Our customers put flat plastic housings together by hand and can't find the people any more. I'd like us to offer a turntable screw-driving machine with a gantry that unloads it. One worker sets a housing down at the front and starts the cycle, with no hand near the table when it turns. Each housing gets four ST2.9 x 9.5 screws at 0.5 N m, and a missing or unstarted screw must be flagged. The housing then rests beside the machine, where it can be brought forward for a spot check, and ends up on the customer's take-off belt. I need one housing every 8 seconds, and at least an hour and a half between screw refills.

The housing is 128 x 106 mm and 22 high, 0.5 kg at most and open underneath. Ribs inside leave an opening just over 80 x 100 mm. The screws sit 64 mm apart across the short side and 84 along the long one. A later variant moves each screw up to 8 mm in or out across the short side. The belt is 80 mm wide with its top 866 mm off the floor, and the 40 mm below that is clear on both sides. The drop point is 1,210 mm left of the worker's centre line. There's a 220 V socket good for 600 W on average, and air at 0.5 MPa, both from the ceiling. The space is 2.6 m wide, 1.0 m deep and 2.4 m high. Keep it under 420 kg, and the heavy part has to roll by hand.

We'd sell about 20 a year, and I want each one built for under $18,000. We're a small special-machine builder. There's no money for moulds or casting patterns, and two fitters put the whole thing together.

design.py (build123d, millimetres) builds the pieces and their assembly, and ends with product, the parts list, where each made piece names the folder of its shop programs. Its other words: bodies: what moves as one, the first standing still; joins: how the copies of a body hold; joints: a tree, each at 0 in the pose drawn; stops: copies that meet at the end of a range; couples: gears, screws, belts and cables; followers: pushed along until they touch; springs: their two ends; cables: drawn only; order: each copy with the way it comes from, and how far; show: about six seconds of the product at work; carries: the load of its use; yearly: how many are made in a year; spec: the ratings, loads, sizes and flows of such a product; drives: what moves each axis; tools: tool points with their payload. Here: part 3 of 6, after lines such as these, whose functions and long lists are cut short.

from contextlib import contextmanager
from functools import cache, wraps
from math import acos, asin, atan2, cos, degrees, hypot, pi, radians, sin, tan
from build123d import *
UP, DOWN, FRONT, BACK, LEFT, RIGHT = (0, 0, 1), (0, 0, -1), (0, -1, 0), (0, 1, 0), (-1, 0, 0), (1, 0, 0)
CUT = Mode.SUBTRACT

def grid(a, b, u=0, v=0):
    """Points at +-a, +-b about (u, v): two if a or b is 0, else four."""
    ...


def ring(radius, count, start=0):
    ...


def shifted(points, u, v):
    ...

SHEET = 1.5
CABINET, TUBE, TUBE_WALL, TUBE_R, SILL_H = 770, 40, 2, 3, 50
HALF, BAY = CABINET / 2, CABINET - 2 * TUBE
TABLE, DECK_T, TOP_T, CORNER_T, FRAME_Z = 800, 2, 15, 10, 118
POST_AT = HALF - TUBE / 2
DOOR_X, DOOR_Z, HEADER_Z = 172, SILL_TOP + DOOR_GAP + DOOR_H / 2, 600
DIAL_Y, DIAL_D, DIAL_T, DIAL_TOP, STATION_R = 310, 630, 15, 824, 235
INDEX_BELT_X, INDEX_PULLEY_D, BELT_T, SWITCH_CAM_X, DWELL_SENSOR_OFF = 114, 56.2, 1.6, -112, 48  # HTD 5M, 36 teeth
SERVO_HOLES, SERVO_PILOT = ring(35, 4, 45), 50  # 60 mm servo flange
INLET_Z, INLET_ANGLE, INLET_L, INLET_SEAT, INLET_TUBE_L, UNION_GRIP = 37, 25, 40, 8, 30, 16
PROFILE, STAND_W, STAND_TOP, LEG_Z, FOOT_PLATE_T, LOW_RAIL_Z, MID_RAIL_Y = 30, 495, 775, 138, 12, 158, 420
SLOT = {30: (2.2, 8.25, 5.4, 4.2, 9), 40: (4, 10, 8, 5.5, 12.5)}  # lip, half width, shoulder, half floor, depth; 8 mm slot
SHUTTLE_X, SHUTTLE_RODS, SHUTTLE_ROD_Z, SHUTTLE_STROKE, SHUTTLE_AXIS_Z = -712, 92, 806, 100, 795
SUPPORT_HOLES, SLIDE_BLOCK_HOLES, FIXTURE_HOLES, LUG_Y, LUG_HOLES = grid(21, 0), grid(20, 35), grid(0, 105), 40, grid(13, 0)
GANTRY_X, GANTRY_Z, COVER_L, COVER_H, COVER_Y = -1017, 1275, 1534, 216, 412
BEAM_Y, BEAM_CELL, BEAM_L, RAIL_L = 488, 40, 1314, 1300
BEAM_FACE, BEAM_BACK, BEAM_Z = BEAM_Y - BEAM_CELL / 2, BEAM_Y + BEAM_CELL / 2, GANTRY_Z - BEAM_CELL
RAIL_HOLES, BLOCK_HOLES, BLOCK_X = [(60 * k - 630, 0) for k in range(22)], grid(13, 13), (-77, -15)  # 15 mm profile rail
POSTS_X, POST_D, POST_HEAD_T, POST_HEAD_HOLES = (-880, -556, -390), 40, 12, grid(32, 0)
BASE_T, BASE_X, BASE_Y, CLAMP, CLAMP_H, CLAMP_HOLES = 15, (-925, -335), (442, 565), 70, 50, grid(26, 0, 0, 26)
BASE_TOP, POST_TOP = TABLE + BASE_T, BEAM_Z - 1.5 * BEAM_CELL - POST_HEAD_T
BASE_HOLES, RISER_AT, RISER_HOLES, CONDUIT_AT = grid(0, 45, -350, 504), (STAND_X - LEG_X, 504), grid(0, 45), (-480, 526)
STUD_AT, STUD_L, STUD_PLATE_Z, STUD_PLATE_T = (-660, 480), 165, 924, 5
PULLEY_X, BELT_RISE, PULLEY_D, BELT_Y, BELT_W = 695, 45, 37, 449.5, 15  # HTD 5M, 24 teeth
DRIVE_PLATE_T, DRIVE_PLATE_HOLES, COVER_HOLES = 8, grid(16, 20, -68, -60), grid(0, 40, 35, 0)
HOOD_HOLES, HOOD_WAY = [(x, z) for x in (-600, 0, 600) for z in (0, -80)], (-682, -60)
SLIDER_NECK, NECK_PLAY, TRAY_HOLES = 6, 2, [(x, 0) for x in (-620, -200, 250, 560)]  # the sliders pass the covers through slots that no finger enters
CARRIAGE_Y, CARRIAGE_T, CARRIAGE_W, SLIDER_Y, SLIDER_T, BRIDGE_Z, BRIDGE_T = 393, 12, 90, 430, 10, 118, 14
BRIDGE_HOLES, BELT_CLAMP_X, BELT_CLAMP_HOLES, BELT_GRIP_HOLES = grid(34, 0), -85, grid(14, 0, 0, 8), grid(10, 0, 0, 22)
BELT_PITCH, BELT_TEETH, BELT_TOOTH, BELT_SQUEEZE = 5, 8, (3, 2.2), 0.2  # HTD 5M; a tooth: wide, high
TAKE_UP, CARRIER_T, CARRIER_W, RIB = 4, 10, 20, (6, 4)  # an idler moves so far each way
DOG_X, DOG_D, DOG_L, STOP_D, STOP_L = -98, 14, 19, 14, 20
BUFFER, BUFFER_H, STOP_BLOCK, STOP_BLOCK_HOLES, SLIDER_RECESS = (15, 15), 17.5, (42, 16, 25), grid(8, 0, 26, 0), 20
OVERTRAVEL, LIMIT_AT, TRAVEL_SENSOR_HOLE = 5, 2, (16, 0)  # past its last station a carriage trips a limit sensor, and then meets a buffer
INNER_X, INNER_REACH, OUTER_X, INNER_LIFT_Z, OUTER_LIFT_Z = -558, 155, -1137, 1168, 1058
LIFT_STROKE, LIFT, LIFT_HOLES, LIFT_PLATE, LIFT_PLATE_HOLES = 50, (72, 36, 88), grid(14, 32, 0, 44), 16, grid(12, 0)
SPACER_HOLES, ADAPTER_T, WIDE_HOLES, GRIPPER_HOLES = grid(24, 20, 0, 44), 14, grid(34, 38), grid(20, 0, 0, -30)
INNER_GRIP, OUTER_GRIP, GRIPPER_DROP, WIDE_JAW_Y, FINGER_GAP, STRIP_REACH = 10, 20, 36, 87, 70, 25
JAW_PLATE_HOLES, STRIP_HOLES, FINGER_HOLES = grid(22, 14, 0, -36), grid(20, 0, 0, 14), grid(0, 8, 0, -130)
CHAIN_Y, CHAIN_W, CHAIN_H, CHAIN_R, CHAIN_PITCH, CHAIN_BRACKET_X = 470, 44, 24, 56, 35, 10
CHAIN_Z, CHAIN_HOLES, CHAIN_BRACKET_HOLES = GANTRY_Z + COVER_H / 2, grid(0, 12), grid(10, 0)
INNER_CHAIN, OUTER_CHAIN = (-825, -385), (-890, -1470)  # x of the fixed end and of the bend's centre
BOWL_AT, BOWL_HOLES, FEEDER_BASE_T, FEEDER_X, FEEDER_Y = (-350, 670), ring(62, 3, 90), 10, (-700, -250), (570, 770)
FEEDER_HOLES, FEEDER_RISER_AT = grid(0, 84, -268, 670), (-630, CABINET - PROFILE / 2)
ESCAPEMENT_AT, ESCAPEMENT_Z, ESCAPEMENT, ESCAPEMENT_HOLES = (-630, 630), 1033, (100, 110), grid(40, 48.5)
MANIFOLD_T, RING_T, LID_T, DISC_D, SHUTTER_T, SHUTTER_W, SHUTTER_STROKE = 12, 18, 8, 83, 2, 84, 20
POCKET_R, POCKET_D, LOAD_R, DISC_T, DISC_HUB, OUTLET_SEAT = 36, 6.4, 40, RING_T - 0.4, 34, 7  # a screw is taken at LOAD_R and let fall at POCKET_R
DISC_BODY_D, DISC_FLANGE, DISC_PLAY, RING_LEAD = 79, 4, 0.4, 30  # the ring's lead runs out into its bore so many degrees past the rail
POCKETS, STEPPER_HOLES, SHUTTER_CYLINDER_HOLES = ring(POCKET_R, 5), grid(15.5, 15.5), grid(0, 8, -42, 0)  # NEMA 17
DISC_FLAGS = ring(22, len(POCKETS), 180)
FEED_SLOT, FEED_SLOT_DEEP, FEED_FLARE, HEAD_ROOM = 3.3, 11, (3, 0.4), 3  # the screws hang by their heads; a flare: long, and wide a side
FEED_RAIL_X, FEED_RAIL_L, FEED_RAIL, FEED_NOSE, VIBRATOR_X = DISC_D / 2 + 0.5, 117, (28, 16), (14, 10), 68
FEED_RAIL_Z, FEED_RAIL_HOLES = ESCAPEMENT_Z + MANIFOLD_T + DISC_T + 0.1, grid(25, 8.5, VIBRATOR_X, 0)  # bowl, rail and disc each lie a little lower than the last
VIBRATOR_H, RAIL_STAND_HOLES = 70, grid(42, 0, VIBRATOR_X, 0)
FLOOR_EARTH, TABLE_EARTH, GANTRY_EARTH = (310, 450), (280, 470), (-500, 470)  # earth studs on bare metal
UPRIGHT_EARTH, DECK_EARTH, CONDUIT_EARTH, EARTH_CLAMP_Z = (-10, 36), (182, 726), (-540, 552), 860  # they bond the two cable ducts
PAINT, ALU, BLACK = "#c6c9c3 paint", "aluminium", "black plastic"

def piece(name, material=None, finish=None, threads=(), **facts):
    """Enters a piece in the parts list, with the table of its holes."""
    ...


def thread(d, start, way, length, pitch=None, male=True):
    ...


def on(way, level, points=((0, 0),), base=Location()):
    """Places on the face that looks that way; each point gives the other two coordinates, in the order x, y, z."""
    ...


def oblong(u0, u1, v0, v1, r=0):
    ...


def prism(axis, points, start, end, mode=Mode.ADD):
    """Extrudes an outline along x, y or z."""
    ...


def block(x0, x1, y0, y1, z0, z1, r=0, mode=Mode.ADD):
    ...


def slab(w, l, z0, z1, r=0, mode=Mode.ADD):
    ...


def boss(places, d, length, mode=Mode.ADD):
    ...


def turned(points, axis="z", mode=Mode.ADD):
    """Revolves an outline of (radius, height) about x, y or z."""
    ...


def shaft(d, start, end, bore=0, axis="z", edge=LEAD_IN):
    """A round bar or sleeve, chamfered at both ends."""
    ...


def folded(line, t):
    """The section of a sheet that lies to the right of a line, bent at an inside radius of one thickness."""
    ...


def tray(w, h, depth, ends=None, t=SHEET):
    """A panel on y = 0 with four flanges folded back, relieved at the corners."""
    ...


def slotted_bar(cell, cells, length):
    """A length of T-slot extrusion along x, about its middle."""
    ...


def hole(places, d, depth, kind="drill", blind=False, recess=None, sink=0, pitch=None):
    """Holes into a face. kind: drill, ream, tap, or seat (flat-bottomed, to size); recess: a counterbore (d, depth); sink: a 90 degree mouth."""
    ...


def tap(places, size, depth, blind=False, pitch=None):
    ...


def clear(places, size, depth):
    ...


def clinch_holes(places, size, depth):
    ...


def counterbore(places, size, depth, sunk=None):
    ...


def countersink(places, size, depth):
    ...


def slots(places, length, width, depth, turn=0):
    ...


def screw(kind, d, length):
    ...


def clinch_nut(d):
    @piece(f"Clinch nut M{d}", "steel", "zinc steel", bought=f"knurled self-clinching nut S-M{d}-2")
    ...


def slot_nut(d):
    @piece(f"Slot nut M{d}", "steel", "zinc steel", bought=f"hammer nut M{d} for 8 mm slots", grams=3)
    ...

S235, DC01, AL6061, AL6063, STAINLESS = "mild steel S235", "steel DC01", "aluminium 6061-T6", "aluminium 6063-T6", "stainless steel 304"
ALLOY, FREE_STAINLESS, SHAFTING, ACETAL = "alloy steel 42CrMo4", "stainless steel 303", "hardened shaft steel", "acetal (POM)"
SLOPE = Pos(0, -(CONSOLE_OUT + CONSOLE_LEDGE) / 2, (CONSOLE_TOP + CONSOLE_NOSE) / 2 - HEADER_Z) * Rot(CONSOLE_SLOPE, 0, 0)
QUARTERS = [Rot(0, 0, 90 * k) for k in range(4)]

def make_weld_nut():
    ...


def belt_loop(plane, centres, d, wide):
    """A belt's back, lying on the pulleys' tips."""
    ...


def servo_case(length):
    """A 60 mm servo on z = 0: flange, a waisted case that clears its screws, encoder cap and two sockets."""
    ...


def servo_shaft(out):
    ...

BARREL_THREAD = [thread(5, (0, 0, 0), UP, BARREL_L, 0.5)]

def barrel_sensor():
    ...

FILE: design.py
@piece("Cylinder foot", AL6061, ALU)
def make_cylinder_foot():
    with BuildPart() as p:
        prism("y", [(-30, 0), (30, 0), (30, 10), (15.5, 10), (15.5, 37), (-15.5, 37), (-15.5, 10), (-30, 10)], -10, 10)
        clear(on(UP, 10, SUPPORT_HOLES), 6, 10)
        tap(on(BACK, 10, [(0, SHUTTLE_AXIS_Z - STAND_TOP)]), 22, 20, pitch=1.5)
    return p.part


SHUTTLE_CYLINDER = "round air cylinder ISO 6432, 20 x 100, with two reed switches"
SHUTTLE_ROD_END = DIAL_Y + LUG_Y - 7 - PROFILE / 2 - 10


@piece("Shuttle cylinder", "aluminium", ALU, [thread(22, (0, 0, 0), FRONT, 18, 1.5)], bought=SHUTTLE_CYLINDER, grams=190)
def make_shuttle_cylinder():
    with BuildPart() as p:
        turned([(0, -18), (11, -18), (11, 0), (14, 0), (14, 24), (12, 24), (12, 150), (14, 150), (14, 176), (11, 176), (11, 194), (4.03, 194),
                (4.03, 40 + SHUTTLE_STROKE), (10, 40 + SHUTTLE_STROKE), (10, 26), (0, 26)], "y")
    return p.part


@piece("Shuttle cylinder rod", "steel", "chrome", [thread(8, (0, SHUTTLE_ROD_END - 9, 0), BACK, 22)], bought=SHUTTLE_CYLINDER, grams=120)
def make_shuttle_cylinder_rod():
    piston, end = 26 + SHUTTLE_STROKE, SHUTTLE_ROD_END
    with BuildPart() as p:
        turned([(0, piston), (9.95, piston), (9.95, piston + 14), (4, piston + 14), (4, end + 13), (0, end + 13)], "y")
    return p.part


# ---------------------------------------------------------------- gantry

@piece("Riser", AL6061, ALU)
def make_riser():
    with BuildPart() as p:
        slab(PROFILE, 116, STAND_TOP - TABLE, 0, 2)
        clear(on(UP, 0, RISER_HOLES), 6, TABLE - STAND_TOP)
    return p.part


CONDUIT_D, CONDUIT_L, CONDUIT_HOLES = 32, 325, grid(28, 0)


@piece("Gantry base", AL6061, ALU)
def make_gantry_base():
    with BuildPart() as p:
        block(*BASE_X, *BASE_Y, 0, BASE_T, 3)
        boss(on(UP, 0, [CONDUIT_AT]), 28, BASE_T, CUT)
        counterbore(on(UP, BASE_T, BASE_HOLES), 8, BASE_T)
        counterbore(on(UP, BASE_T, shifted(RISER_HOLES, *RISER_AT)), 6, BASE_T)
        tap(on(UP, BASE_T, [point for x in POSTS_X for point in shifted(CLAMP_HOLES, x, BEAM_Y)]), 8, BASE_T)
        tap(on(UP, BASE_T, shifted(CONDUIT_HOLES, *CONDUIT_AT)), 5, BASE_T)
        tap(on(UP, BASE_T, [GANTRY_EARTH, CONDUIT_EARTH]), 6, BASE_T)
        tap(on(UP, BASE_T, [STUD_AT]), 12, BASE_T)
    return p.part


@piece("Holder stud", "steel", "zinc steel", [thread(12, (0, 0, 0), UP, STUD_L)], bought="threaded rod DIN 976 M12 x 165", grams=120)
def make_holder_stud():
    with BuildPart() as p:
        shaft(12, 0, STUD_L, edge=1)
    return p.part


@piece("Holder plate", S235, "zinc steel")
def make_holder_plate():  # a spare mount behind the fixture, set for height between two nuts
    with BuildPart() as p:
        block(-30, 16, -14, 14, 0, STUD_PLATE_T, 3)
        clear(on(UP, STUD_PLATE_T), 12, STUD_PLATE_T)
        clear(on(UP, STUD_PLATE_T, [(-20, 0)]), 6, STUD_PLATE_T)
    return p.part


CLAMP_SLIT, CLAMP_SCREWS = 4, grid(0, 12, -27.5, CLAMP_H / 2)


@piece("Post clamp", AL6061, ALU)
def make_post_clamp():
    a = CLAMP / 2
    with BuildPart() as p:
        slab(CLAMP, CLAMP, 0, CLAMP_H, 3)
        block(-CLAMP_SLIT / 2, CLAMP_SLIT / 2, -a, 0, 0, CLAMP_H, mode=CUT)
        hole(on(UP, CLAMP_H), POST_D, CLAMP_H, "seat")
        counterbore(on(UP, CLAMP_H, CLAMP_HOLES), 8, CLAMP_H)
        counterbore(on(RIGHT, a, CLAMP_SCREWS), 6, a - CLAMP_SLIT / 2, 12)
        tap(on(LEFT, -a, CLAMP_SCREWS), 6, a - CLAMP_SLIT / 2)
    return p.part


@piece("Gantry post", AL6061, "#7d8084 anodised")
def make_gantry_post():
    with BuildPart() as p:
        shaft(POST_D, 0, POST_TOP - BASE_TOP, edge=1)
        tap(on(UP, POST_TOP - BASE_TOP), 10, 22, blind=True)
    return p.part


@piece("Post head", AL6061, ALU)
def make_post_head():
    with BuildPart() as p:
        slab(84, BEAM_CELL - 1, 0, POST_HEAD_T, 3)
        countersink(on(UP, POST_HEAD_T), 10, POST_HEAD_T)
        counterbore(on(DOWN, 0, POST_HEAD_HOLES), 6, POST_HEAD_T, 5)
    return p.part


@piece("Conduit foot", ACETAL, "white plastic")
def make_conduit_foot():
    with BuildPart() as p:
        shaft(76, 0, 32, edge=1)
        hole(on(UP, 32), CONDUIT_D + 0.15, 24, "seat")
        hole(on(UP, 32), 25, 32)
        counterbore(on(UP, 32, CONDUIT_HOLES), 5, 32, 12)
        tap(on(BACK, 38, [(0, 20)]), 6, 23)
    return p.part


@piece("Conduit", AL6063, ALU)
def make_conduit():
    with BuildPart() as p:
        turned(oblong(CONDUIT_D / 2 - TUBE_WALL, CONDUIT_D / 2, 0, CONDUIT_L))
    return p.part


@piece("Earth clamp", "stainless steel", "stainless steel", bought="earthing band clamp for 32 mm tube, with terminal", grams=25)
def make_earth_clamp():
    r = CONDUIT_D / 2
    with BuildPart() as p:
        turned(oblong(r, r + 0.6, -6, 6))
        block(-7, 7, r + 0.3, r + 14, -6, 6, 1)
        block(-5, 5, r, r + 2, -6, 6)
    return p.part


@piece("Beam", AL6063, ALU)
def make_beam():
    with BuildPart() as p:
        slotted_bar(BEAM_CELL, 3, BEAM_L)
    return p.part


@piece("Nut bar", S235, "zinc steel")
def make_nut_bar():
    with BuildPart() as p:
        block(-RAIL_L / 2, RAIL_L / 2, -2, 2, -8, 8)
        tap(on(FRONT, -2, RAIL_HOLES), 4, 4)
    return p.part


GUIDE = "linear guide HGR15 x 1300 with four sealed HGH15CA blocks"


def rail_section(play=0):
    side = [(0, 7.5 + play), (-5, 7.5 + play), (-7, 5.5 + play), (-9, 5.5 + play), (-11, 7.5 + play), (-15 - play, 7.5 + play)]
    return side + [(y, -z) for y, z in side[::-1]]


@piece("Guide rail", "steel", "steel", bought=GUIDE, grams=1880)
def make_guide_rail():
    with BuildPart() as p:
        prism("x", rail_section(), -RAIL_L / 2, RAIL_L / 2)
        counterbore(on(FRONT, -15, RAIL_HOLES), 4, 15, 5)
    return p.part


@piece("Guide block", "steel", "steel", bought=GUIDE, grams=180)
def make_guide_block():
    with BuildPart() as p:
        block(-20, 20, -28, -4.3, -17, 17)
        block(-30.5, 30.5, -27, -4.3, -16.5, 16.5)
        prism("x", rail_section(0.03), -31, 31, CUT)
        tap(on(FRONT, -28, BLOCK_HOLES), 4, 6)
    return p.part

DRIVE_PLATE_END, COVER_END_HOLES = COVER_L / 2 - SHEET - STOP_L - PULLEY_X, grid(0, 80, -DRIVE_PLATE_T / 2, 0)


@piece("Drive plate", AL6061, ALU)
def make_drive_plate():
    t, beam_end = DRIVE_PLATE_T, BEAM_L / 2 - PULLEY_X
    with BuildPart() as p:
        prism("y", [(-96, -94, 3), (DRIVE_PLATE_END, -94, 3), (DRIVE_PLATE_END, 94, 3), (-96, 94, 3), (-96, 20, 3), (-40, 20, 7), (-40, -20, 7), (-96, -20, 3)], -t, 0)
        block(beam_end, beam_end + RIB[0], 0, RIB[1], -94, 94)  # it butts on the beam's end, and takes the pull of both belts
        slots(on(BACK, 0, [(0, BELT_RISE)]), 2 * TAKE_UP + 8.2, 8.2, t)
        hole(on(BACK, 0, [(0, -BELT_RISE)]), SERVO_PILOT + 0.04, t, "seat")
        tap(on(BACK, 0, shifted(SERVO_HOLES, 0, -BELT_RISE)), 5, t)
        clear(on(BACK, 0, DRIVE_PLATE_HOLES + [(x, -z) for x, z in DRIVE_PLATE_HOLES]), 6, t)
        countersink(on(BACK, 0, COVER_HOLES), 5, t)
        tap(on(RIGHT, DRIVE_PLATE_END, COVER_END_HOLES), 5, 11, blind=True)
    return p.part


JACK_AT = [(-DRIVE_PLATE_T / 2, 0)]


@piece("Idler carrier", S235, "blackened steel")
def make_idler_carrier():  # its jack screw bears on the drive plate's end and draws the belt to 300 N a strand; the idler's bolt then locks it
    knee = DRIVE_PLATE_END + TAKE_UP + 1.5
    with BuildPart() as p:
        prism("z", [(-12, 0), (knee, 0), (knee, -DRIVE_PLATE_T - 2), (knee + 8, -DRIVE_PLATE_T - 2), (knee + 8, CARRIER_T), (-12, CARRIER_T)], -CARRIER_W / 2, CARRIER_W / 2)
        tap(on(BACK, CARRIER_T), 8, CARRIER_T)
        tap(on(RIGHT, knee + 8, JACK_AT), 5, 8)
    return p.part


TRAVEL_SERVO = "AC servo motor with multi-turn absolute encoder, 60 mm, 220 V 200 W, with 8:1 planetary gear head, 4.8 N m"


@piece("Travel servo", "aluminium", "#1d2024 paint", bought=TRAVEL_SERVO, grams=1900)
def make_travel_servo():
    return servo_case(215)


@piece("Travel servo shaft", "steel", "steel", bought=TRAVEL_SERVO, grams=92)
def make_travel_servo_shaft():
    return servo_shaft(38)


def travel_wheel(bore):
    r, a = PULLEY_D / 2, BELT_W / 2 + 0.5
    turned([(bore / 2, -a - 1), (r + 3, -a - 1), (r + 3, -a), (r, -a), (r, a), (r + 3, a), (r + 3, a + 1), (bore / 2, a + 1)])


@piece("Travel pulley", "aluminium", ALU, bought="timing pulley HTD 5M, 24 teeth, bore 14", grams=60)
def make_travel_pulley():
    with BuildPart() as p:
        travel_wheel(14)
        shaft(28, -19, -8, 14)
        tap(on(RIGHT, 14, [(0, -14)]), 5, 8)
    return p.part


IDLER = "idler pulley HTD 5M, 24 teeth, with two ball bearings on a sleeve"


@piece("Idler wheel", "aluminium", ALU, bought=IDLER, grams=55)
def make_idler_wheel():
    with BuildPart() as p:
        travel_wheel(15.06)
    return p.part


@piece("Idler sleeve", "steel", "steel", bought=IDLER, grams=25)
def make_idler_sleeve():
    with BuildPart() as p:
        turned([(4.1, -10.5), (10, -10.5), (10, -9.1), (7.5, -9.1), (7.5, 9.1), (10, 9.1), (10, 10.5), (4.1, 10.5)])
    return p.part


@piece("Travel belt", "TPU", "black rubber", bought="steel-corded timing belt HTD 2900-5M-15", grams=190)
def make_travel_belt():
    return belt_loop(Plane.XZ, 2 * PULLEY_X, PULLEY_D, BELT_W)


BELT_CLAMPS = [Pos(BELT_CLAMP_X, SLIDER_T, s * (BELT_RISE + PULLEY_D / 2)) * Rot(0, 90 + 90 * s, 0) for s in (-1, 1)]
DOGS = [(DOG_X, -2 * BEAM_CELL), (DOG_X, -BEAM_CELL)]
BRIDGE_SCREWS = shifted(BRIDGE_HOLES, 0, BRIDGE_Z) + shifted(BRIDGE_HOLES, 0, -BRIDGE_Z)
CARRIAGE_TOP = BRIDGE_Z + BRIDGE_T / 2


@piece("Slider", AL6061, ALU)
def make_slider():
    a, top = CARRIAGE_W / 2, CARRIAGE_TOP
    recess = [(a, -95), (SLIDER_RECESS, -95, 9), (SLIDER_RECESS, 95, 9), (a, 95)]  # for the buffer between the two carriages
    with BuildPart() as p:
        prism("y", [(a, -top), *recess, (a, top), (-a, top), (-a, 92, 9), (-108, 92, 3), (-108, -92, 3), (-a, -92, 9), (-a, -top)], 0, SLIDER_T)
        for s in (1, -1):
            block(-108, a, SLIDER_NECK, SLIDER_T, s * 97, s * (BRIDGE_Z - BRIDGE_T / 2), mode=CUT)
        counterbore(on(FRONT, 0, [point for x in BLOCK_X for point in shifted(BLOCK_HOLES, x, 0)]), 4, SLIDER_T)
        counterbore([at for clamp in BELT_CLAMPS for at in on(FRONT, -SLIDER_T, BELT_CLAMP_HOLES, clamp)], 4, SLIDER_T)
        tap(on(FRONT, 0, BRIDGE_SCREWS), 5, SLIDER_T)
        clear(on(FRONT, 0, DOGS), 6, SLIDER_T)
        tap(on(RIGHT, SLIDER_RECESS, [(SLIDER_T / 2, 0)]), 4, 8, blind=True)
        tap(on(FRONT, 0, shifted(CHAIN_BRACKET_HOLES, CHAIN_BRACKET_X, BRIDGE_Z)), 4, SLIDER_T)
    return p.part


TOOTH_X = [BELT_PITCH * (k - (BELT_TEETH - 1) / 2) for k in range(BELT_TEETH)]
BELT_CLAMP = (BELT_PITCH * BELT_TEETH, 27, 14)


@piece("Belt clamp", AL6061, ALU)
def make_belt_clamp():  # it lies inside the loop, and the belt's teeth in its grooves
    (long, wide, high), (tooth, deep) = BELT_CLAMP, BELT_TOOTH
    with BuildPart() as p:
        block(-long / 2, long / 2, 0, wide, 0, high)
        slots(on(FRONT, 0, [(x, 0) for x in TOOTH_X]), 2 * deep, tooth, wide, 90)
        counterbore(on(UP, high, BELT_GRIP_HOLES), 4, high, 5)
        tap(on(FRONT, 0, BELT_CLAMP_HOLES), 4, 9, blind=True)
    return p.part


@piece("Belt grip", S235, "blackened steel")
def make_belt_grip():  # it presses on the belt's back and keeps the teeth in mesh
    (long, wide, _), face = BELT_CLAMP, BELT_SQUEEZE - BELT_T
    with BuildPart() as p:
        prism("x", [(1, -7), (wide, -7), (wide, 0), (17.5, 0), (17.5, face), (1, face)], -long / 2, long / 2)
        tap(on(UP, 0, BELT_GRIP_HOLES), 4, 7)
    return p.part


@piece("Dog", S235, "blackened steel")
def make_dog():  # it passes over the travel sensors, and meets the buffers
    with BuildPart() as p:
        shaft(DOG_D, -DOG_L, 0)
        tap(on(UP, 0), 6, 12, blind=True)
    return p.part


@piece("Stop block", AL6061, ALU)
def make_stop_block():
    long, wide, high = STOP_BLOCK
    with BuildPart() as p:
        block(0, long, -wide / 2, wide / 2, 0, high)
        counterbore(on(UP, high, STOP_BLOCK_HOLES), 6, high, 8)
        tap(on(LEFT, 0, [(0, BUFFER_H)]), 4, 8, blind=True)
    return p.part


@piece("Buffer", "rubber PU", "black rubber", [thread(4, (0, 0, 0), DOWN, 6)], bought="polyurethane stop buffer 15 x 15 with stud M4", grams=6)
def make_buffer():
    across, high = BUFFER
    with BuildPart() as p:
        shaft(across, 0, high)
        shaft(4, -6, 1)
    return p.part


@piece("Travel sensor", "PBT-GF30", "dark grey plastic", bought="flat inductive proximity sensor, 4 mm, 24 V, 5 m lead", grams=15)
def make_travel_sensor():
    with BuildPart() as p:
        block(-6, 24, -7, 7, 0, 7, 2)
        counterbore(on(UP, 7, [TRAVEL_SENSOR_HOLE]), 4, 7, 3)
    return p.part


@piece("Travel stop", FREE_STAINLESS, "stainless steel")
def make_travel_stop():
    with BuildPart() as p:
        shaft(STOP_D, 0, STOP_L)
        clear(on(UP, STOP_L), 6, STOP_L)
    return p.part


STANDOFF_L = BEAM_FACE - DRIVE_PLATE_T - COVER_Y - SHEET


@piece("Standoff", AL6061, ALU)
def make_standoff():
    with BuildPart() as p:
        shaft(12, 0, STANDOFF_L)
        tap(on(UP, STANDOFF_L) + on(DOWN, 0), 5, 12, blind=True)
    return p.part


COVER_SCREWS = shifted(COVER_HOLES, PULLEY_X, 0)


@piece("Beam cover", DC01, "#cbcdcb paint")
def make_beam_cover():
    with BuildPart() as p:
        tray(COVER_L, COVER_H, SLIDER_Y - NECK_PLAY - COVER_Y, BEAM_BACK + SHEET - COVER_Y)
        clear(on(FRONT, 0, COVER_SCREWS), 5, SHEET)
        clear(on(LEFT, -COVER_L / 2, shifted(COVER_END_HOLES, BEAM_FACE - COVER_Y, 0)), 5, SHEET)
    return p.part


def chain_anchor(chain):
    """Where a chain's fixed end is screwed down."""
    return shifted(CHAIN_HOLES, chain[0] + (12 if chain[1] > chain[0] else -12), CHAIN_Y)


@piece("Beam hood", DC01, "#cbcdcb paint")
def make_beam_hood():
    a, b = COVER_L / 2 - SHEET - 0.5, COVER_H / 2
    with BuildPart() as p:
        prism("x", folded([(SLIDER_Y + SLIDER_NECK + NECK_PLAY - BEAM_BACK, b), (SHEET, b), (SHEET, -b)], SHEET), -a, a)
        for s in (1, -1):
            prism("y", oblong(s * PULLEY_X - 33, s * PULLEY_X + 33, -s * BELT_RISE - 33, -s * BELT_RISE + 33, 3), 0, SHEET, CUT)
        clear(on(BACK, SHEET, HOOD_HOLES), 6, SHEET)
        hole(on(BACK, SHEET, [HOOD_WAY]), 20, SHEET)
        clinch_holes(on(UP, b, shifted(chain_anchor(INNER_CHAIN) + chain_anchor(OUTER_CHAIN), -GANTRY_X, -BEAM_BACK)), 3, SHEET)
    return p.part


@piece("Beam tray", DC01, "#cbcdcb paint")
def make_beam_tray():
    a = COVER_L / 2 - SHEET - 0.5
    with BuildPart() as p:
        block(-a, a, SLIDER_Y + SLIDER_NECK + NECK_PLAY - BEAM_Y, BEAM_CELL / 2 - 4, -SHEET, 0, 2)
        for x in POSTS_X:
            block(x - GANTRY_X - 44, x - GANTRY_X + 44, -BEAM_CELL / 2 - 4, BEAM_CELL, -SHEET, 0, 3, CUT)
        clear(on(UP, 0, TRAY_HOLES), 6, SHEET)
    return p.part


BRIDGE_L = SLIDER_Y - CARRIAGE_Y - CARRIAGE_T
SPACER_L = CARRIAGE_Y - DIAL_Y - LIFT[1] / 2


@piece("Bridge", AL6061, ALU)
def make_bridge():
    with BuildPart() as p:
        block(-CARRIAGE_W / 2, CARRIAGE_W / 2, 0, BRIDGE_L, -BRIDGE_T / 2, BRIDGE_T / 2)
        clear(on(FRONT, 0, BRIDGE_HOLES), 5, BRIDGE_L)
    return p.part


@piece("Outer carriage plate", AL6061, ALU)
def make_outer_carriage_plate():
    with BuildPart() as p:
        prism("y", oblong(-CARRIAGE_W / 2, CARRIAGE_W / 2, OUTER_LIFT_Z - GANTRY_Z, CARRIAGE_TOP, 2), 0, CARRIAGE_T)
        counterbore(on(FRONT, 0, BRIDGE_SCREWS), 5, CARRIAGE_T)
        counterbore(on(BACK, CARRIAGE_T, shifted(SPACER_HOLES, 0, OUTER_LIFT_Z - GANTRY_Z)), 6, CARRIAGE_T)
    return p.part


@piece("Inner carriage plate", AL6061, ALU)
def make_inner_carriage_plate():
    a, top, end = CARRIAGE_W / 2, CARRIAGE_TOP, INNER_REACH + LIFT[0] / 2 - 3
    with BuildPart() as p:
        prism("y", [(-a, -top, 2), (end, -top, 2), (end, 0, 2), (a, 0, 6.5), (a, top, 2), (-a, top, 2)], 0, CARRIAGE_T)
        counterbore(on(FRONT, 0, BRIDGE_SCREWS), 5, CARRIAGE_T)
        counterbore(on(BACK, CARRIAGE_T, shifted(SPACER_HOLES, INNER_REACH, INNER_LIFT_Z - GANTRY_Z)), 6, CARRIAGE_T)
    return p.part


@piece("Lift spacer", AL6061, ALU)
def make_lift_spacer():
    with BuildPart() as p:
        block(-32, 32, 0, SPACER_L, 0, LIFT[2])
        tap(on(FRONT, 0, LIFT_HOLES), 4, 12, blind=True)
        tap(on(BACK, SPACER_L, SPACER_HOLES), 6, 14, blind=True)
    return p.part


LIFT_CYLINDER = "guided air cylinder 20 x 50 with two reed switches"
LIFT_PORTS, LIFT_SWITCHES = on(FRONT, -LIFT[1] / 2, [(26, 22), (26, 78)]), [(-5, 14), (5, 60)]  # the first port lifts
FITTING_L, FITTING_BRANCH, SWITCH_L = 22, (10, 0, 11), 22
FITTING_THREAD = [thread(5, (0, 0, 0), DOWN, 3.5)]


def port_fitting(d):
    """A push-in fitting for 4 mm tube, with a second socket at its side."""
    with BuildPart() as p:
        shaft(d, 0, FITTING_L, 2.5, edge=1)
        shaft(5, -3.5, 1, 2.5)
        boss(on(RIGHT, 3, [FITTING_BRANCH[1:]]), 8, FITTING_BRANCH[0] - 3)
    return p.part


@piece("Check valve", "PBT-GF30", BLACK, FITTING_THREAD, bought="pilot-operated check valve M5 for 4 mm tube, with manual release", grams=14)
def make_check_valve():  # it shuts the air in until the other port is fed: with the air dumped a lift stays up, and a gripper shut
    return port_fitting(12)


@piece("Pilot tee", "PBT-GF30", BLACK, FITTING_THREAD, bought="push-in run tee M5 for 4 mm tube", grams=6)
def make_pilot_tee():
    return port_fitting(10)


def reed_switch(deep):
    with BuildPart() as p:
        block(-2, 2, -1, deep, 0, SWITCH_L)
    return p.part


@piece("Lift switch", "PBT-GF30", BLACK, bought=LIFT_CYLINDER, grams=4)
def make_lift_switch():
    return reed_switch(4)


@piece("Lift cylinder", "aluminium", ALU, bought=LIFT_CYLINDER, grams=480)
def make_lift_cylinder():
    wide, deep, high = LIFT
    with BuildPart() as p:
        slab(wide, deep, 0, high, 3)
        for x in (-5, 5):
            block(x - 2, x + 2, -deep / 2, 4 - deep / 2, 0, high, mode=CUT)  # switch grooves
        tap(LIFT_PORTS, 5, 5)
        boss(on(UP, 0, grid(24, 0)), 12.06, high, CUT)
        boss(on(UP, 0), 10.06, 20, CUT)
        boss(on(UP, 20), 20, LIFT_STROKE + 10, CUT)
        counterbore(on(FRONT, -deep / 2, LIFT_HOLES), 4, deep)
    return p.part


@piece("Lift rods", "steel", "chrome", bought=LIFT_CYLINDER, grams=330)
def make_lift_rods():
    with BuildPart() as p:
        slab(LIFT[0] - 2, LIFT[1] - 2, -LIFT_PLATE, -6, 3)
        boss(on(UP, -6, grid(24, 0)), 12, 92)
        boss(on(UP, -6), 10, 80)
        boss(on(UP, 20 + LIFT_STROKE), 19.9, 10)
        tap(on(DOWN, -LIFT_PLATE, LIFT_PLATE_HOLES), 5, 10)
    return p.part


@piece("Outer adapter", AL6061, ALU)
def make_outer_adapter():
    with BuildPart() as p:
        slab(112, 90, -ADAPTER_T, 0, 3)
        counterbore(on(DOWN, -ADAPTER_T, LIFT_PLATE_HOLES), 5, ADAPTER_T)
        clear(on(DOWN, -ADAPTER_T, WIDE_HOLES), 5, ADAPTER_T)
    return p.part


WIDE_GRIPPER = "wide parallel gripper air cylinder, 20 mm bore, 40 mm stroke, jaws linked by rack and pinion, with reed switch"
WIDE_PORTS = [at * QUARTERS[3] for at in on(RIGHT, 44, grid(30, 0, 0, -31))]  # the first port closes
WIDE_SWITCH = Plane((44, -11, -42), DOWN, BACK).location


@piece("Wide gripper switch", "PBT-GF30", BLACK, bought=WIDE_GRIPPER, grams=4)
def make_wide_gripper_switch():
    return reed_switch(3)


@piece("Wide gripper", "aluminium", ALU, bought=WIDE_GRIPPER, grams=620)
def make_wide_gripper():
    with BuildPart() as p:
        prism("y", oblong(-44, 44, -60, 0, 3), -55, 55)
        for z in (-22, -44):
            for x in (-44, 41):
                block(x, x + 3, -55, 55, z, z + 4, mode=CUT)  # switch grooves
        tap(WIDE_PORTS, 5, 5)
        boss(on(BACK, -55, [(x, -36) for x in (-31, -11, 11, 31)]), 10.06, 110, CUT)
        boss(on(FRONT, -22, [(-31, -36)]) + on(BACK, 22, [(31, -36)]), 20, OUTER_GRIP + 8, CUT)
        boss(on(UP, -44), 12.2, 16, CUT)
        tap(on(UP, 0, WIDE_HOLES), 5, 12)
    return p.part


@piece("Wide gripper jaw", "steel", "chrome", bought=WIDE_GRIPPER, grams=170)
def make_wide_gripper_jaw():
    with BuildPart() as p:
        prism("y", oblong(-38, 38, -58, -14, 3), WIDE_JAW_Y - 12, WIDE_JAW_Y)
        boss(on(FRONT, WIDE_JAW_Y - 12, [(-31, -36), (11, -36)]), 10, 105)
        boss(on(FRONT, -22, [(-31, -36)]), 19.9, 8)
        tap(on(BACK, WIDE_JAW_Y, JAW_PLATE_HOLES), 5, 12)
    return p.part


@piece("Wide gripper pinion", "steel", "steel", bought=WIDE_GRIPPER, grams=12)
def make_wide_gripper_pinion():
    with BuildPart() as p:
        shaft(11.96, -43.95, -28.05)
    return p.part


JAW_PLATE_T, JAW_PLATE_END = 10, -102


@piece("Jaw plate", AL6061, ALU)
def make_jaw_plate():
    with BuildPart() as p:
        block(-38, 38, 0, JAW_PLATE_T, JAW_PLATE_END, -14)
        counterbore(on(BACK, JAW_PLATE_T, JAW_PLATE_HOLES + shifted(STRIP_HOLES, 0, JAW_PLATE_END)), 5, JAW_PLATE_T, 4)
    return p.part


@piece("Finger strip", AL6061, ALU)
def make_finger_strip():
    with BuildPart() as p:
        prism("x", [(-STRIP_REACH, 0), (17, 0), (17, -12), (-15, -12), (-15, -32), (-STRIP_REACH, -32)], -60, 60)
        block(-30, 30, -12, 0, 0, 22)
        tap(on(BACK, 0, STRIP_HOLES), 5, 12)
    return p.part


@piece("Inner adapter", AL6061, ALU)
def make_inner_adapter():
    with BuildPart() as p:
        prism("x", [(-26, 0), (32, 0), (32, -80), (20, -80), (20, -ADAPTER_T), (-26, -ADAPTER_T)], -37, 37)
        counterbore(on(DOWN, -ADAPTER_T, LIFT_PLATE_HOLES), 5, ADAPTER_T)
        tap(on(BACK, 32, shifted(GRIPPER_HOLES, 0, -GRIPPER_DROP)), 5, 12)
    return p.part


GRIPPER = "parallel gripper air cylinder, 32 mm bore, 20 mm stroke, jaws linked by rack and pinion, with reed switch"
GRIPPER_PORTS = [at * QUARTERS[2] for at in on(RIGHT, 30, [(0, -20), (0, -70)])]  # the first port closes
GRIPPER_SWITCH = Pos(8, -20, -70)


@piece("Gripper switch", "PBT-GF30", BLACK, bought=GRIPPER, grams=4)
def make_gripper_switch():
    return reed_switch(3)


@piece("Gripper", "aluminium", ALU, bought=GRIPPER, grams=560)
def make_gripper():
    with BuildPart() as p:
        slab(60, 40, -92, 0, 4)
        slab(72, 28, -106, -92, 1)
        for x in (-8, 8):
            block(x - 2, x + 2, -20, -17, -92, 0, mode=CUT)  # switch grooves
        tap(GRIPPER_PORTS, 5, 5)
        for s in (1, -1):
            block(s * 2, s * 26, -10.03, 10.03, -102.03, -94.97, mode=CUT)
            block(s * 2, s * 26, -7.03, 7.03, -106, -102, mode=CUT)
        slab(52, 20.06, -95, -87.97, mode=CUT)
        boss(on(UP, -88), 10, 8, CUT)
        counterbore(on(FRONT, -20, GRIPPER_HOLES), 5, 40)
    return p.part


@piece("Gripper jaw", "steel", "steel", bought=GRIPPER, grams=70)
def make_gripper_jaw():
    with BuildPart() as p:
        block(2 + INNER_GRIP, 26, -10, 10, -102, -95)
        block(2 + INNER_GRIP, 26, -7, 7, -146, -102)
        prism("y", [(26, -96), (26, -88), (-2, -88), (-2, -94.9), (2 + INNER_GRIP, -94.9), (2 + INNER_GRIP, -96)], 5, 10)  # rack
        tap(on(RIGHT, 26, FINGER_HOLES), 5, 14)
    return p.part


@piece("Gripper pinion", "steel", "steel", bought=GRIPPER, grams=8)
def make_gripper_pinion():
    with BuildPart() as p:
        shaft(9.94, -94.9, -80.05)
    return p.part


@piece("Finger", AL6061, ALU)
def make_finger():
    with BuildPart() as p:
        prism("y", [(26, -114), (26, -148), (FINGER_GAP, -148, 5.5), (FINGER_GAP, -224, 2), (82, -224, 4), (82, -148, 5.5), (88, -148), (88, -114, 2)], -12, 12)
        counterbore(on(RIGHT, 88, FINGER_HOLES), 5, 62, 22)
    return p.part


CHAIN_TOP = CHAIN_H + 2 * CHAIN_R


@piece("Chain bracket", "aluminium 5052-H32", ALU)
def make_chain_bracket():
    top = COVER_H / 2 + CHAIN_TOP + 3
    with BuildPart() as p:
        prism("x", folded([(0, BRIDGE_Z - 7), (0, top), (52, top)], 3), -20, 20)
        clear(on(FRONT, 0, shifted(CHAIN_BRACKET_HOLES, 0, BRIDGE_Z)), 4, 3)
        clear(on(UP, top, shifted(CHAIN_HOLES, 0, CHAIN_Y - SLIDER_Y - SLIDER_T)), 3, 3)
    return p.part


def link_seams(places, wide):
    """The gaps between links, on both cheeks."""
    with Locations(*[at * Pos(0, s * wide / 2) for at in places for s in (1, -1)]):
        Box(1.5, 2, CHAIN_H + 4, mode=CUT)


def chain_run(chain):
    """The links that lie on the hood, from the fixed end to the bend."""
    length, a = abs(chain[1] - chain[0]), CHAIN_W / 2
    with BuildPart() as p:
        prism("y", [(0, 0), (length, 0), (length, CHAIN_H), (40, CHAIN_H), (0, 6)], -a, a)
        block(0, length, 2.5 - a, a - 2.5, 2, CHAIN_H, mode=CUT)
        link_seams([Pos(x, 0, CHAIN_H / 2) for x in range(45, length, CHAIN_PITCH)], CHAIN_W)
        clear(on(UP, 2, shifted(CHAIN_HOLES, 12, 0)), 3, 2)
    return p.part


def chain_bend(upper, lower):
    """The bend and the upper links."""
    def band(inside, outside):
        arc = lambda r: [(r * sin(radians(a)), CHAIN_TOP / 2 - r * cos(radians(a))) for a in range(0, 181, 30)]
        out, back = arc(outside), arc(inside)[::-1]
        return [(-lower, out[0][1]), *out, (-upper - 20, out[-1][1]), (-upper - 20, back[0][1]), *back, (-lower, back[-1][1])]
    a, inside, outside = CHAIN_W / 2 - 2.7, CHAIN_R - CHAIN_H / 2, CHAIN_R + CHAIN_H / 2
    with BuildPart() as p:
        prism("y", band(inside, outside), -a, a)
        prism("y", band(inside + 2, outside - 6.5), 2.5 - a, a - 2.5, CUT)
        block(-lower, CHAIN_R, -a, a, 0, 2.1, mode=CUT)
        link_seams([Pos(-x, 0, CHAIN_TOP - CHAIN_H / 2) for x in range(CHAIN_PITCH, upper - 10, CHAIN_PITCH)], 2 * a)
        link_seams([Pos(0, 0, CHAIN_TOP / 2) * Rot(0, turn, 0) * Pos(0, 0, CHAIN_R) for turn in range(0, 180, 30)], 2 * a)
        tap(on(UP, CHAIN_TOP, shifted(CHAIN_HOLES, -upper, 0)), 3, 6.5)
    return p.part


INNER_DRAG, OUTER_DRAG = "cable drag chain 18 x 34, R56, 23 links", "cable drag chain 18 x 34, R56, 32 links"


@piece("Inner chain run", "PA6", BLACK, bought=INNER_DRAG, grams=190)
def make_inner_chain_run():
    return chain_run(INNER_CHAIN)


@piece("Inner chain bend", "PA6", BLACK, bought=INNER_DRAG, grams=160)
def make_inner_chain_bend():
    return chain_bend(INNER_CHAIN[1] - INNER_X - CHAIN_BRACKET_X, 100)


@piece("Outer chain run", "PA6", BLACK, bought=OUTER_DRAG, grams=250)
def make_outer_chain_run():
    return chain_run(OUTER_CHAIN)


@piece("Outer chain bend", "PA6", BLACK, bought=OUTER_DRAG, grams=230)
def make_outer_chain_bend():
    return chain_bend(OUTER_X + CHAIN_BRACKET_X - OUTER_CHAIN[1], 120)


# ---------------------------------------------------------------- screw feeder

FEEDER_TOP, SPRING_PACK_HOLES = TABLE + FEEDER_BASE_T, ring(72, 3, 60)
RAIL_AT = (ESCAPEMENT_AT[0] + FEED_RAIL_X, ESCAPEMENT_AT[1])
VIBRATOR_Z = FEED_RAIL_Z - FEED_RAIL[1] - VIBRATOR_H
BOWL_FEEDER = "vibratory bowl feeder 220 mm, tooled for screws ST2.9 x 9.5, 220 V 60 W"


@piece("Feeder base", AL6061, ALU)
def make_feeder_base():
    t = FEEDER_BASE_T
    with BuildPart() as p:
        block(*FEEDER_X, *FEEDER_Y, 0, t, 4)
        counterbore(on(UP, t, FEEDER_HOLES + shifted([(v, u) for u, v in RISER_HOLES], *FEEDER_RISER_AT)), 6, t)
        countersink(on(DOWN, 0, shifted(BOWL_HOLES, *BOWL_AT) + shifted(RAIL_STAND_HOLES, *RAIL_AT)), 6, t)
        countersink(on(DOWN, 0, shifted(ESCAPEMENT_HOLES, *ESCAPEMENT_AT)), 4, t)
    return p.part


@piece("Bowl drive", "cast iron", "#14705c paint", bought=BOWL_FEEDER, grams=6300)
def make_bowl_drive():
    with BuildPart() as p:
        boss(on(UP, 0, BOWL_HOLES), 30, 20)
        shaft(170, 20, 90, edge=4)
        tap(on(DOWN, 0, BOWL_HOLES) + on(UP, 90, SPRING_PACK_HOLES), 6, 14)
    return p.part


@piece("Bowl spring pack", "steel", "steel", bought=BOWL_FEEDER, grams=3200)
def make_bowl_spring_pack():
    with BuildPart() as p:
        shaft(160, 90, 98)
        shaft(80, 96, 160)  # magnet
        with Locations(*[Rot(0, 0, 120 * k) * Pos(62, 0, 132) * Rot(18, 0, 0) for k in range(3)]):
            Box(28, 5, 80)  # leaf springs
        prism("z", [(x, y, 22) for x, y in ring(108, 3)], 166, 178)
        clear(on(UP, 98, SPRING_PACK_HOLES), 6, 8)
        tap(on(UP, 178), 8, 12)
    return p.part


@piece("Bowl", "stainless steel", "stainless steel", bought=BOWL_FEEDER, grams=1700)
def make_bowl():
    track = [(r + 7 * k, 186 + 16 * k + z) for k in range(5) for r, z in ((73, 0), (73, 16))]
    y, lip = RAIL_AT[1] - BOWL_AT[1], FEED_RAIL_Z + 0.2 - FEEDER_TOP
    end = RAIL_AT[0] + FEED_RAIL_L + 1 - BOWL_AT[0]
    with BuildPart() as p:
        turned([(0, 178), (100, 178), (110, 196), (110, 272), (108, 272), (108, 266), *track[::-1], (12, 192), (0, 192)])
        block(end, -88, y - 8, y + 8, lip - 20, lip)
        block(end, -70, y - 5, y + 5, lip, 272, mode=CUT)
        block(end, -70, y - FEED_SLOT / 2, y + FEED_SLOT / 2, lip - 12, lip, mode=CUT)
        clear(on(UP, 192), 8, 14)
    return p.part


def shank_slot(cutter, places=(Location(),)):
    """The narrow slots in which the screws hang."""
    with Locations(*places):
        add(cutter, mode=CUT)


@piece("Feed rail", FREE_STAINLESS, "stainless steel")
def make_feed_rail():  # it lies level, and the vibrator under it drives the queue on
    (wide, high), (nose, narrow), (flare, out), end, a = FEED_RAIL, FEED_NOSE, FEED_FLARE, FEED_RAIL_L, FEED_SLOT / 2
    side = [(0, narrow / 2), (nose, narrow / 2, 8), (2 * nose, wide / 2, 2), (end, wide / 2, 2)]
    wall = [(0, a), (end - flare, a), (end, a + out)]
    with BuildPart() as slot:
        prism("z", wall + [(x, -y) for x, y in wall[::-1]], -FEED_SLOT_DEEP, 0)
    with BuildPart() as p:
        prism("z", side + [(x, -y, *r) for x, y, *r in side[::-1]], -high, 0)
        block(VIBRATOR_X - 32, VIBRATOR_X + 32, 4, wide / 2, 0, HEAD_ROOM)
        shank_slot(slot.part)
        clear(on(DOWN, -high, FEED_RAIL_HOLES[::2]), 4, high)
        clear(on(DOWN, -high, FEED_RAIL_HOLES[1::2]), 4, high + HEAD_ROOM)
    return p.part


@piece("Rail cover", STAINLESS, "stainless steel")
def make_rail_cover():  # it keeps one head from riding up on the next
    with BuildPart() as p:
        block(ESCAPEMENT[0] / 2 - FEED_RAIL_X + 1, FEED_RAIL_L - 2, -3, FEED_RAIL[0] / 2, HEAD_ROOM, HEAD_ROOM + 2, 1)
        clear(on(UP, HEAD_ROOM + 2, FEED_RAIL_HOLES[1::2]), 4, 2)
    return p.part


@piece("Rail vibrator", "steel", "#14705c paint", bought="linear vibratory feeder drive for rails to 0.5 kg, 220 V 15 W", grams=1300)
def make_rail_vibrator():
    with BuildPart() as p:
        block(VIBRATOR_X - 50, VIBRATOR_X + 50, -20, 20, 0, 14, 3)
        block(VIBRATOR_X - 16, VIBRATOR_X + 16, -18, 18, 14, 48, 3)  # magnet
        with Locations(*[Pos(VIBRATOR_X + x, 0, 36) * Rot(0, 15, 0) for x in (-26, 26)]):
            Box(3, 26, 50)  # leaf springs
        block(VIBRATOR_X - 35, VIBRATOR_X + 35, -14, 14, VIBRATOR_H - 12, VIBRATOR_H)
        clear(on(UP, 14, RAIL_STAND_HOLES), 6, 14)
        tap(on(UP, VIBRATOR_H, FEED_RAIL_HOLES), 4, 12)
    return p.part


@piece("Rail stand", AL6061, ALU)
def make_rail_stand():
    with BuildPart() as p:
        shaft(25, 0, VIBRATOR_Z - FEEDER_TOP)
        tap(on(UP, VIBRATOR_Z - FEEDER_TOP) + on(DOWN, 0), 6, 14, blind=True)
    return p.part


@piece("Escapement post", AL6061, ALU)
def make_escapement_post():
    with BuildPart() as p:
        shaft(12, 0, ESCAPEMENT_Z - FEEDER_TOP)
        tap(on(UP, ESCAPEMENT_Z - FEEDER_TOP) + on(DOWN, 0), 4, 14, blind=True)
    return p.part


@piece("Escapement manifold", AL6061, ALU)
def make_escapement_manifold():
    floor = MANIFOLD_T - SHUTTER_T - 0.2
    with BuildPart() as p:
        slab(*ESCAPEMENT, 0, MANIFOLD_T, 3)
        slab(ESCAPEMENT[0], SHUTTER_W + 0.4, floor, MANIFOLD_T, mode=CUT)
        counterbore(on(UP, floor, STEPPER_HOLES), 3, floor)
        clear(on(UP, MANIFOLD_T, ESCAPEMENT_HOLES), 4, MANIFOLD_T)
        hole(on(DOWN, 0), 22.05, floor, "seat")
        hole(on(UP, floor, POCKETS[1:]), 6.1, floor, sink=9)  # a funnel, wider than the shutter's hole
        hole(on(DOWN, 0, POCKETS[1:]), 8, OUTLET_SEAT, "seat")
        tap(on(DOWN, 0, SHUTTER_CYLINDER_HOLES), 3, floor)
    return p.part


SHUTTER_TAB, SHUTTER_Z, SHUTTER_ROD_Z = -69, MANIFOLD_T - SHUTTER_T - 0.2, -8


@piece("Shutter", STAINLESS, "stainless steel")
def make_shutter():
    with BuildPart() as p:
        prism("y", folded([(55, SHUTTER_Z), (SHUTTER_TAB, SHUTTER_Z), (SHUTTER_TAB, -16)], SHUTTER_T), -SHUTTER_W / 2, SHUTTER_W / 2)
        slots(on(DOWN, SHUTTER_Z, [(SHUTTER_STROKE / 2, 0)]), 8 + SHUTTER_STROKE, 8, SHUTTER_T)
        hole(on(DOWN, SHUTTER_Z, shifted(POCKETS[1:], SHUTTER_STROKE, 0)), 8.5, SHUTTER_T)
        clear(on(RIGHT, SHUTTER_TAB, [(0, SHUTTER_ROD_Z)]), 3, SHUTTER_T)
    return p.part


@piece("Escapement ring", AL6061, "#6d6f68 anodised")
def make_escapement_ring():
    """Its lead moves the shank inward as the lid moves the head, and its bore then closes the pocket, so that the screw stays upright."""
    with BuildPart() as p:
        slab(*ESCAPEMENT, 0, RING_T, 3)
        boss(on(UP, RING_T - DISC_FLANGE - 0.7), DISC_D + DISC_PLAY, RING_T, CUT)
        with BuildSketch():
            bore = Circle((DISC_BODY_D + DISC_PLAY) / 2)
            Rectangle(bore.radius, 18, RING_LEAD, align=(Align.MIN, Align.MAX))
            Rectangle(ESCAPEMENT[0], FEED_NOSE[1] + 1.5, align=(Align.MIN, Align.CENTER))
        extrude(amount=RING_T, mode=CUT)
        clear(on(UP, RING_T, ESCAPEMENT_HOLES), 4, RING_T)
    return p.part


@piece("Escapement disc", AL6061, "#6d6f68 anodised")
def make_escapement_disc():
    """Each slot takes the shank of one screw, and the rim holds the next one back. The head rides on top until the lid has led it over the pocket."""
    with BuildPart() as slot:
        block(POCKET_R, DISC_D / 2 + 1, -FEED_SLOT / 2, FEED_SLOT / 2, 0, DISC_T)
    with BuildPart() as p:
        shaft(DISC_BODY_D, 0, DISC_T - 1, edge=0.2)
        shaft(DISC_D, DISC_T - DISC_FLANGE, DISC_T, edge=0.2)
        shaft(21, DISC_T - 1, DISC_HUB)
        hole(on(DOWN, 0, POCKETS), POCKET_D, DISC_T)
        shank_slot(slot.part, [Rot(0, 0, 360 * k / len(POCKETS)) for k in range(len(POCKETS))])
        hole(on(UP, DISC_T, DISC_FLAGS), 6, 3, blind=True)  # the disc sensor finds one at each step
        hole(on(UP, DISC_HUB), 5, DISC_HUB, "ream")
        tap(on(RIGHT, 10.5, [(0, DISC_HUB - 5)]), 4, 9.5)
    return p.part


HEAD_WAY = [ring(r, 1, angle)[0] for r, angle in ((LOAD_R, 0), (POCKET_R + 0.2, 40), (POCKET_R - 0.2, 80))]  # the middle of the groove that leads a head inward


@piece("Escapement lid", AL6061, "#6d6f68 anodised")
def make_escapement_lid():
    with BuildPart() as p:
        slab(*ESCAPEMENT, 0, LID_T, 3)
        with BuildSketch() as groove:
            with BuildLine(mode=Mode.PRIVATE) as way:
                ThreePointArc(*HEAD_WAY)
            SlotArc(way.wire(), 6)
            Polygon(*[(LOAD_R + x, y) for x, y in ((0, -3), (12, -4.5), (12, 4.5), (0, 3))], align=None)
            fillet(groove.vertices().sort_by_distance((LOAD_R + 2.5, 3.3, 0))[0], 3)
        extrude(amount=HEAD_ROOM, mode=CUT)
        hole(on(UP, LID_T), 23, LID_T)
        clear(on(UP, LID_T, ESCAPEMENT_HOLES), 4, LID_T)
        tap(on(UP, LID_T, [(LOAD_R, 0), DISC_FLAGS[0]]), 5, LID_T, pitch=0.5)
    return p.part


BLOW_BRANCH = 18


@piece("Blow fitting", "PBT-GF30", "#d9dad6 plastic", bought="push-in tee for 8 mm tube, full bore, with a branch for 4 mm tube", grams=10)
def make_blow_fitting():  # the blast enters behind the fallen screw, once the shutter has closed above it
    with BuildPart() as p:
        shaft(14, -UNION_GRIP, UNION_GRIP + 4, edge=1)
        boss(on(RIGHT, 0, [(0, 2)]), 10, BLOW_BRANCH)
        boss(on(RIGHT, 0, [(0, 2)]), 2.5, BLOW_BRANCH, CUT)
        boss(on(DOWN, 0) + on(UP, 4), 8, UNION_GRIP, CUT)
        boss(on(UP, 0), 6.2, 4, CUT)
    return p.part


@piece("Screw sensor", "stainless steel", "stainless steel", BARREL_THREAD, bought="photoelectric sensor M5 x 0.5 with built-in amplifier, 24 V", grams=5)
def make_screw_sensor():  # the disc steps only when a head lies under it
    return barrel_sensor()


@piece("Disc sensor", "stainless steel", "stainless steel", BARREL_THREAD, bought="inductive proximity sensor M5 x 0.5, 1.5 mm, 24 V", grams=5)
def make_disc_sensor():
    return barrel_sensor()


STEPPER = "stepper motor NEMA 17, 24 V 1.5 A, 0.4 N m, long shaft"

@piece("Stepper", "steel", "#1d2024 paint", bought=STEPPER, grams=270)
def make_stepper():
    with BuildPart() as p:
        slab(42, 42, -40, 0, 5)
        shaft(22, -1, 2)
        boss(on(UP, -30), 5.06, 32, CUT)
        tap(on(UP, 0, STEPPER_HOLES), 3, 5)
    return p.part


@piece("Stepper shaft", "steel", "steel", bought=STEPPER, grams=11)
def make_stepper_shaft():
    with BuildPart() as p:
        shaft(5, -30, MANIFOLD_T + DISC_HUB)
        block(2, 3, -2, 2, 30, MANIFOLD_T + DISC_HUB, mode=CUT)
    return p.part


SHUTTER_CYLINDER = "miniature free-mount air cylinder 10 x 20"


@piece("Shutter cylinder", "aluminium", ALU, bought=SHUTTER_CYLINDER, grams=35)
def make_shutter_cylinder():
    with BuildPart() as p:
        block(-65, -25, -12, 12, -16, 0, 1)
        boss(on(RIGHT, -65, [(0, SHUTTER_ROD_Z)]), 6.06, 10, CUT)
        boss(on(RIGHT, -55, [(0, SHUTTER_ROD_Z)]), 10, SHUTTER_STROKE + 6, CUT)
        clear(on(DOWN, -16, SHUTTER_CYLINDER_HOLES), 3, 16)
    return p.part


@piece("Shutter cylinder rod", "steel", "chrome", bought=SHUTTER_CYLINDER, grams=9)
def make_shutter_cylinder_rod():
    with BuildPart() as p:
        boss(on(RIGHT, SHUTTER_TAB, [(0, SHUTTER_ROD_Z)]), 6, 35)
        boss(on(RIGHT, SHUTTER_STROKE - 55, [(0, SHUTTER_ROD_Z)]), 9.94, 6)
        tap(on(LEFT, SHUTTER_TAB, [(0, SHUTTER_ROD_Z)]), 3, 8)
    return p.part


# ---------------------------------------------------------------- putting it together

PLACES, BODIES, JOINS, ORDER = {}, {"frame": []}, [], []
JOINTS, STOPS, COUPLES, FOLLOWERS, SPRINGS, DRIVES, TOOLS = [], [], [], [], [], [], []
_steps = [ORDER]


def copy_of(make, place, body):
    PLACES.setdefault(make.name, []).append(place)
    name = f"{make.name}-{len(PLACES[make.name])}"
    BODIES.setdefault(body, []).append(name)
    return name


def copies(make):
    return [place * make() for place in PLACES[make.name]]


def step(names, way, travel, **how):
    _steps[-1].append({"put": names, **({} if "path" in how or "in_place" in how else {"from": list(way), "travel": travel}), **how})
    return names


def put(make, place, way=UP, travel=60, body="frame", **how):
    """Brings one copy in from that way, and gives its name."""
    return step([copy_of(make, place, body)], way, travel, **how)[0]


def put_each(make, places, travel=60, body="frame"):
    """Brings a copy to each place, along the place's own z."""
    return [put(make, at, at.z_axis.direction, travel, body) for at in places]


def unit(parts, place, way=UP, travel=60, **how):
    """Brings in a bought unit. A part is (piece, body) or (piece, body, place in the unit)."""
    return step([copy_of(make, place * (at[0] if at else Location()), body) for make, body, *at in parts], way, travel, **how)


def screws(kind, d, length, places, body="frame", aside=None):
    """Drives a screw at each place; aside is the way it was brought there, where the straight way is shut.

    Set screws, and screws on what moves or shakes, go in with medium threadlocker.
    """
    way = places[0].z_axis.direction
    how = {"path": [list(way * (length + 2)), list(aside)]} if aside else {}
    return step([copy_of(screw(kind, d, length), at, body) for at in places], way, length + 10, **how)


def slot_nuts(d, places, cell=PROFILE, turn=0):
    """Hammer nuts drop into the slot under each place and turn a quarter."""
    for at in places:
        put(slot_nut(d), at * Pos(0, 0, -SLOT[cell][0]) * Rot(0, 0, turn), at.z_axis.direction, 12, turn={"at": at.position, "axis": at.z_axis.direction, "angle": 90})


def clinch_nuts(d, places, sheet):
    join("press", sheet, *put_each(clinch_nut(d), places, 10))


@contextmanager
def group(name, way=UP, travel=100, **how):
    """What is built aside, and then brought in as one."""
    _steps.append([])
    yield
    steps = _steps.pop()
    _steps[-1].append({"group": name, "steps": steps})
    step(["@" + name], way, travel, **how)


def join(how, name, *others):
    JOINS.extend([name, other, how] for other in others)
    return name


def joint(name, kind, parent, at, axis, span=None, **more):
    """A joint moves the body of the same name."""
    JOINTS.append({"name": name, "type": kind, "on": parent, "moves": name, "at": list(at), "axis": list(axis), **({"range": list(span)} if span else {}), **more})


def stops(name, span, *pair):
    STOPS.extend({"joint": name, "at": end, "between": list(pair)} for end in span)


def drive(name, by, rated, peak, speed, brake=False):
    DRIVES.append({"joint": name, "by": list(by), "rated": rated, "peak": peak, "speed": speed, "brake": brake})


def air_slide(name, parent, at, axis, stroke, by, force, speed=200, checked=False):
    """A slide that a cylinder drives from end to end; force at 0.5 MPa, peak at 0.6. checked: a pilot check valve holds it when the air is dumped."""
    joint(name, "slide", parent, at, axis, (0, stroke))
    stops(name, (0, stroke), *by)
    drive(name, by, force, round(1.2 * force), speed, checked)


CONSOLE_FACE = Pos(0, 0, HEADER_Z) * SLOPE
CORNERS = [Pos(0, HALF, FRAME_Z - CORNER_T / 2) * flip * Pos(-POST_AT, -POST_AT) for flip in (Rot(0, 0, 0), Rot(0, 180, 0), Rot(0, 0, 180), Rot(180, 0, 0))]
SIDES = [Pos(0, HALF) * turn * Pos(0, -POST_AT) for turn in QUARTERS]  # front, right, rear, left


def pivot_tube(make, place, way, level, holes):
    """A tube with nuts welded inside each end, for the doors' pivots and stop pins."""
    with group(make.name.lower(), FRONT):
        tube = put(make, place)
        for at in on(way, level, holes, place):
            join("weld", put(make_weld_nut, at, RIGHT if at.position.X > 0 else LEFT, 100), tube)
    return tube
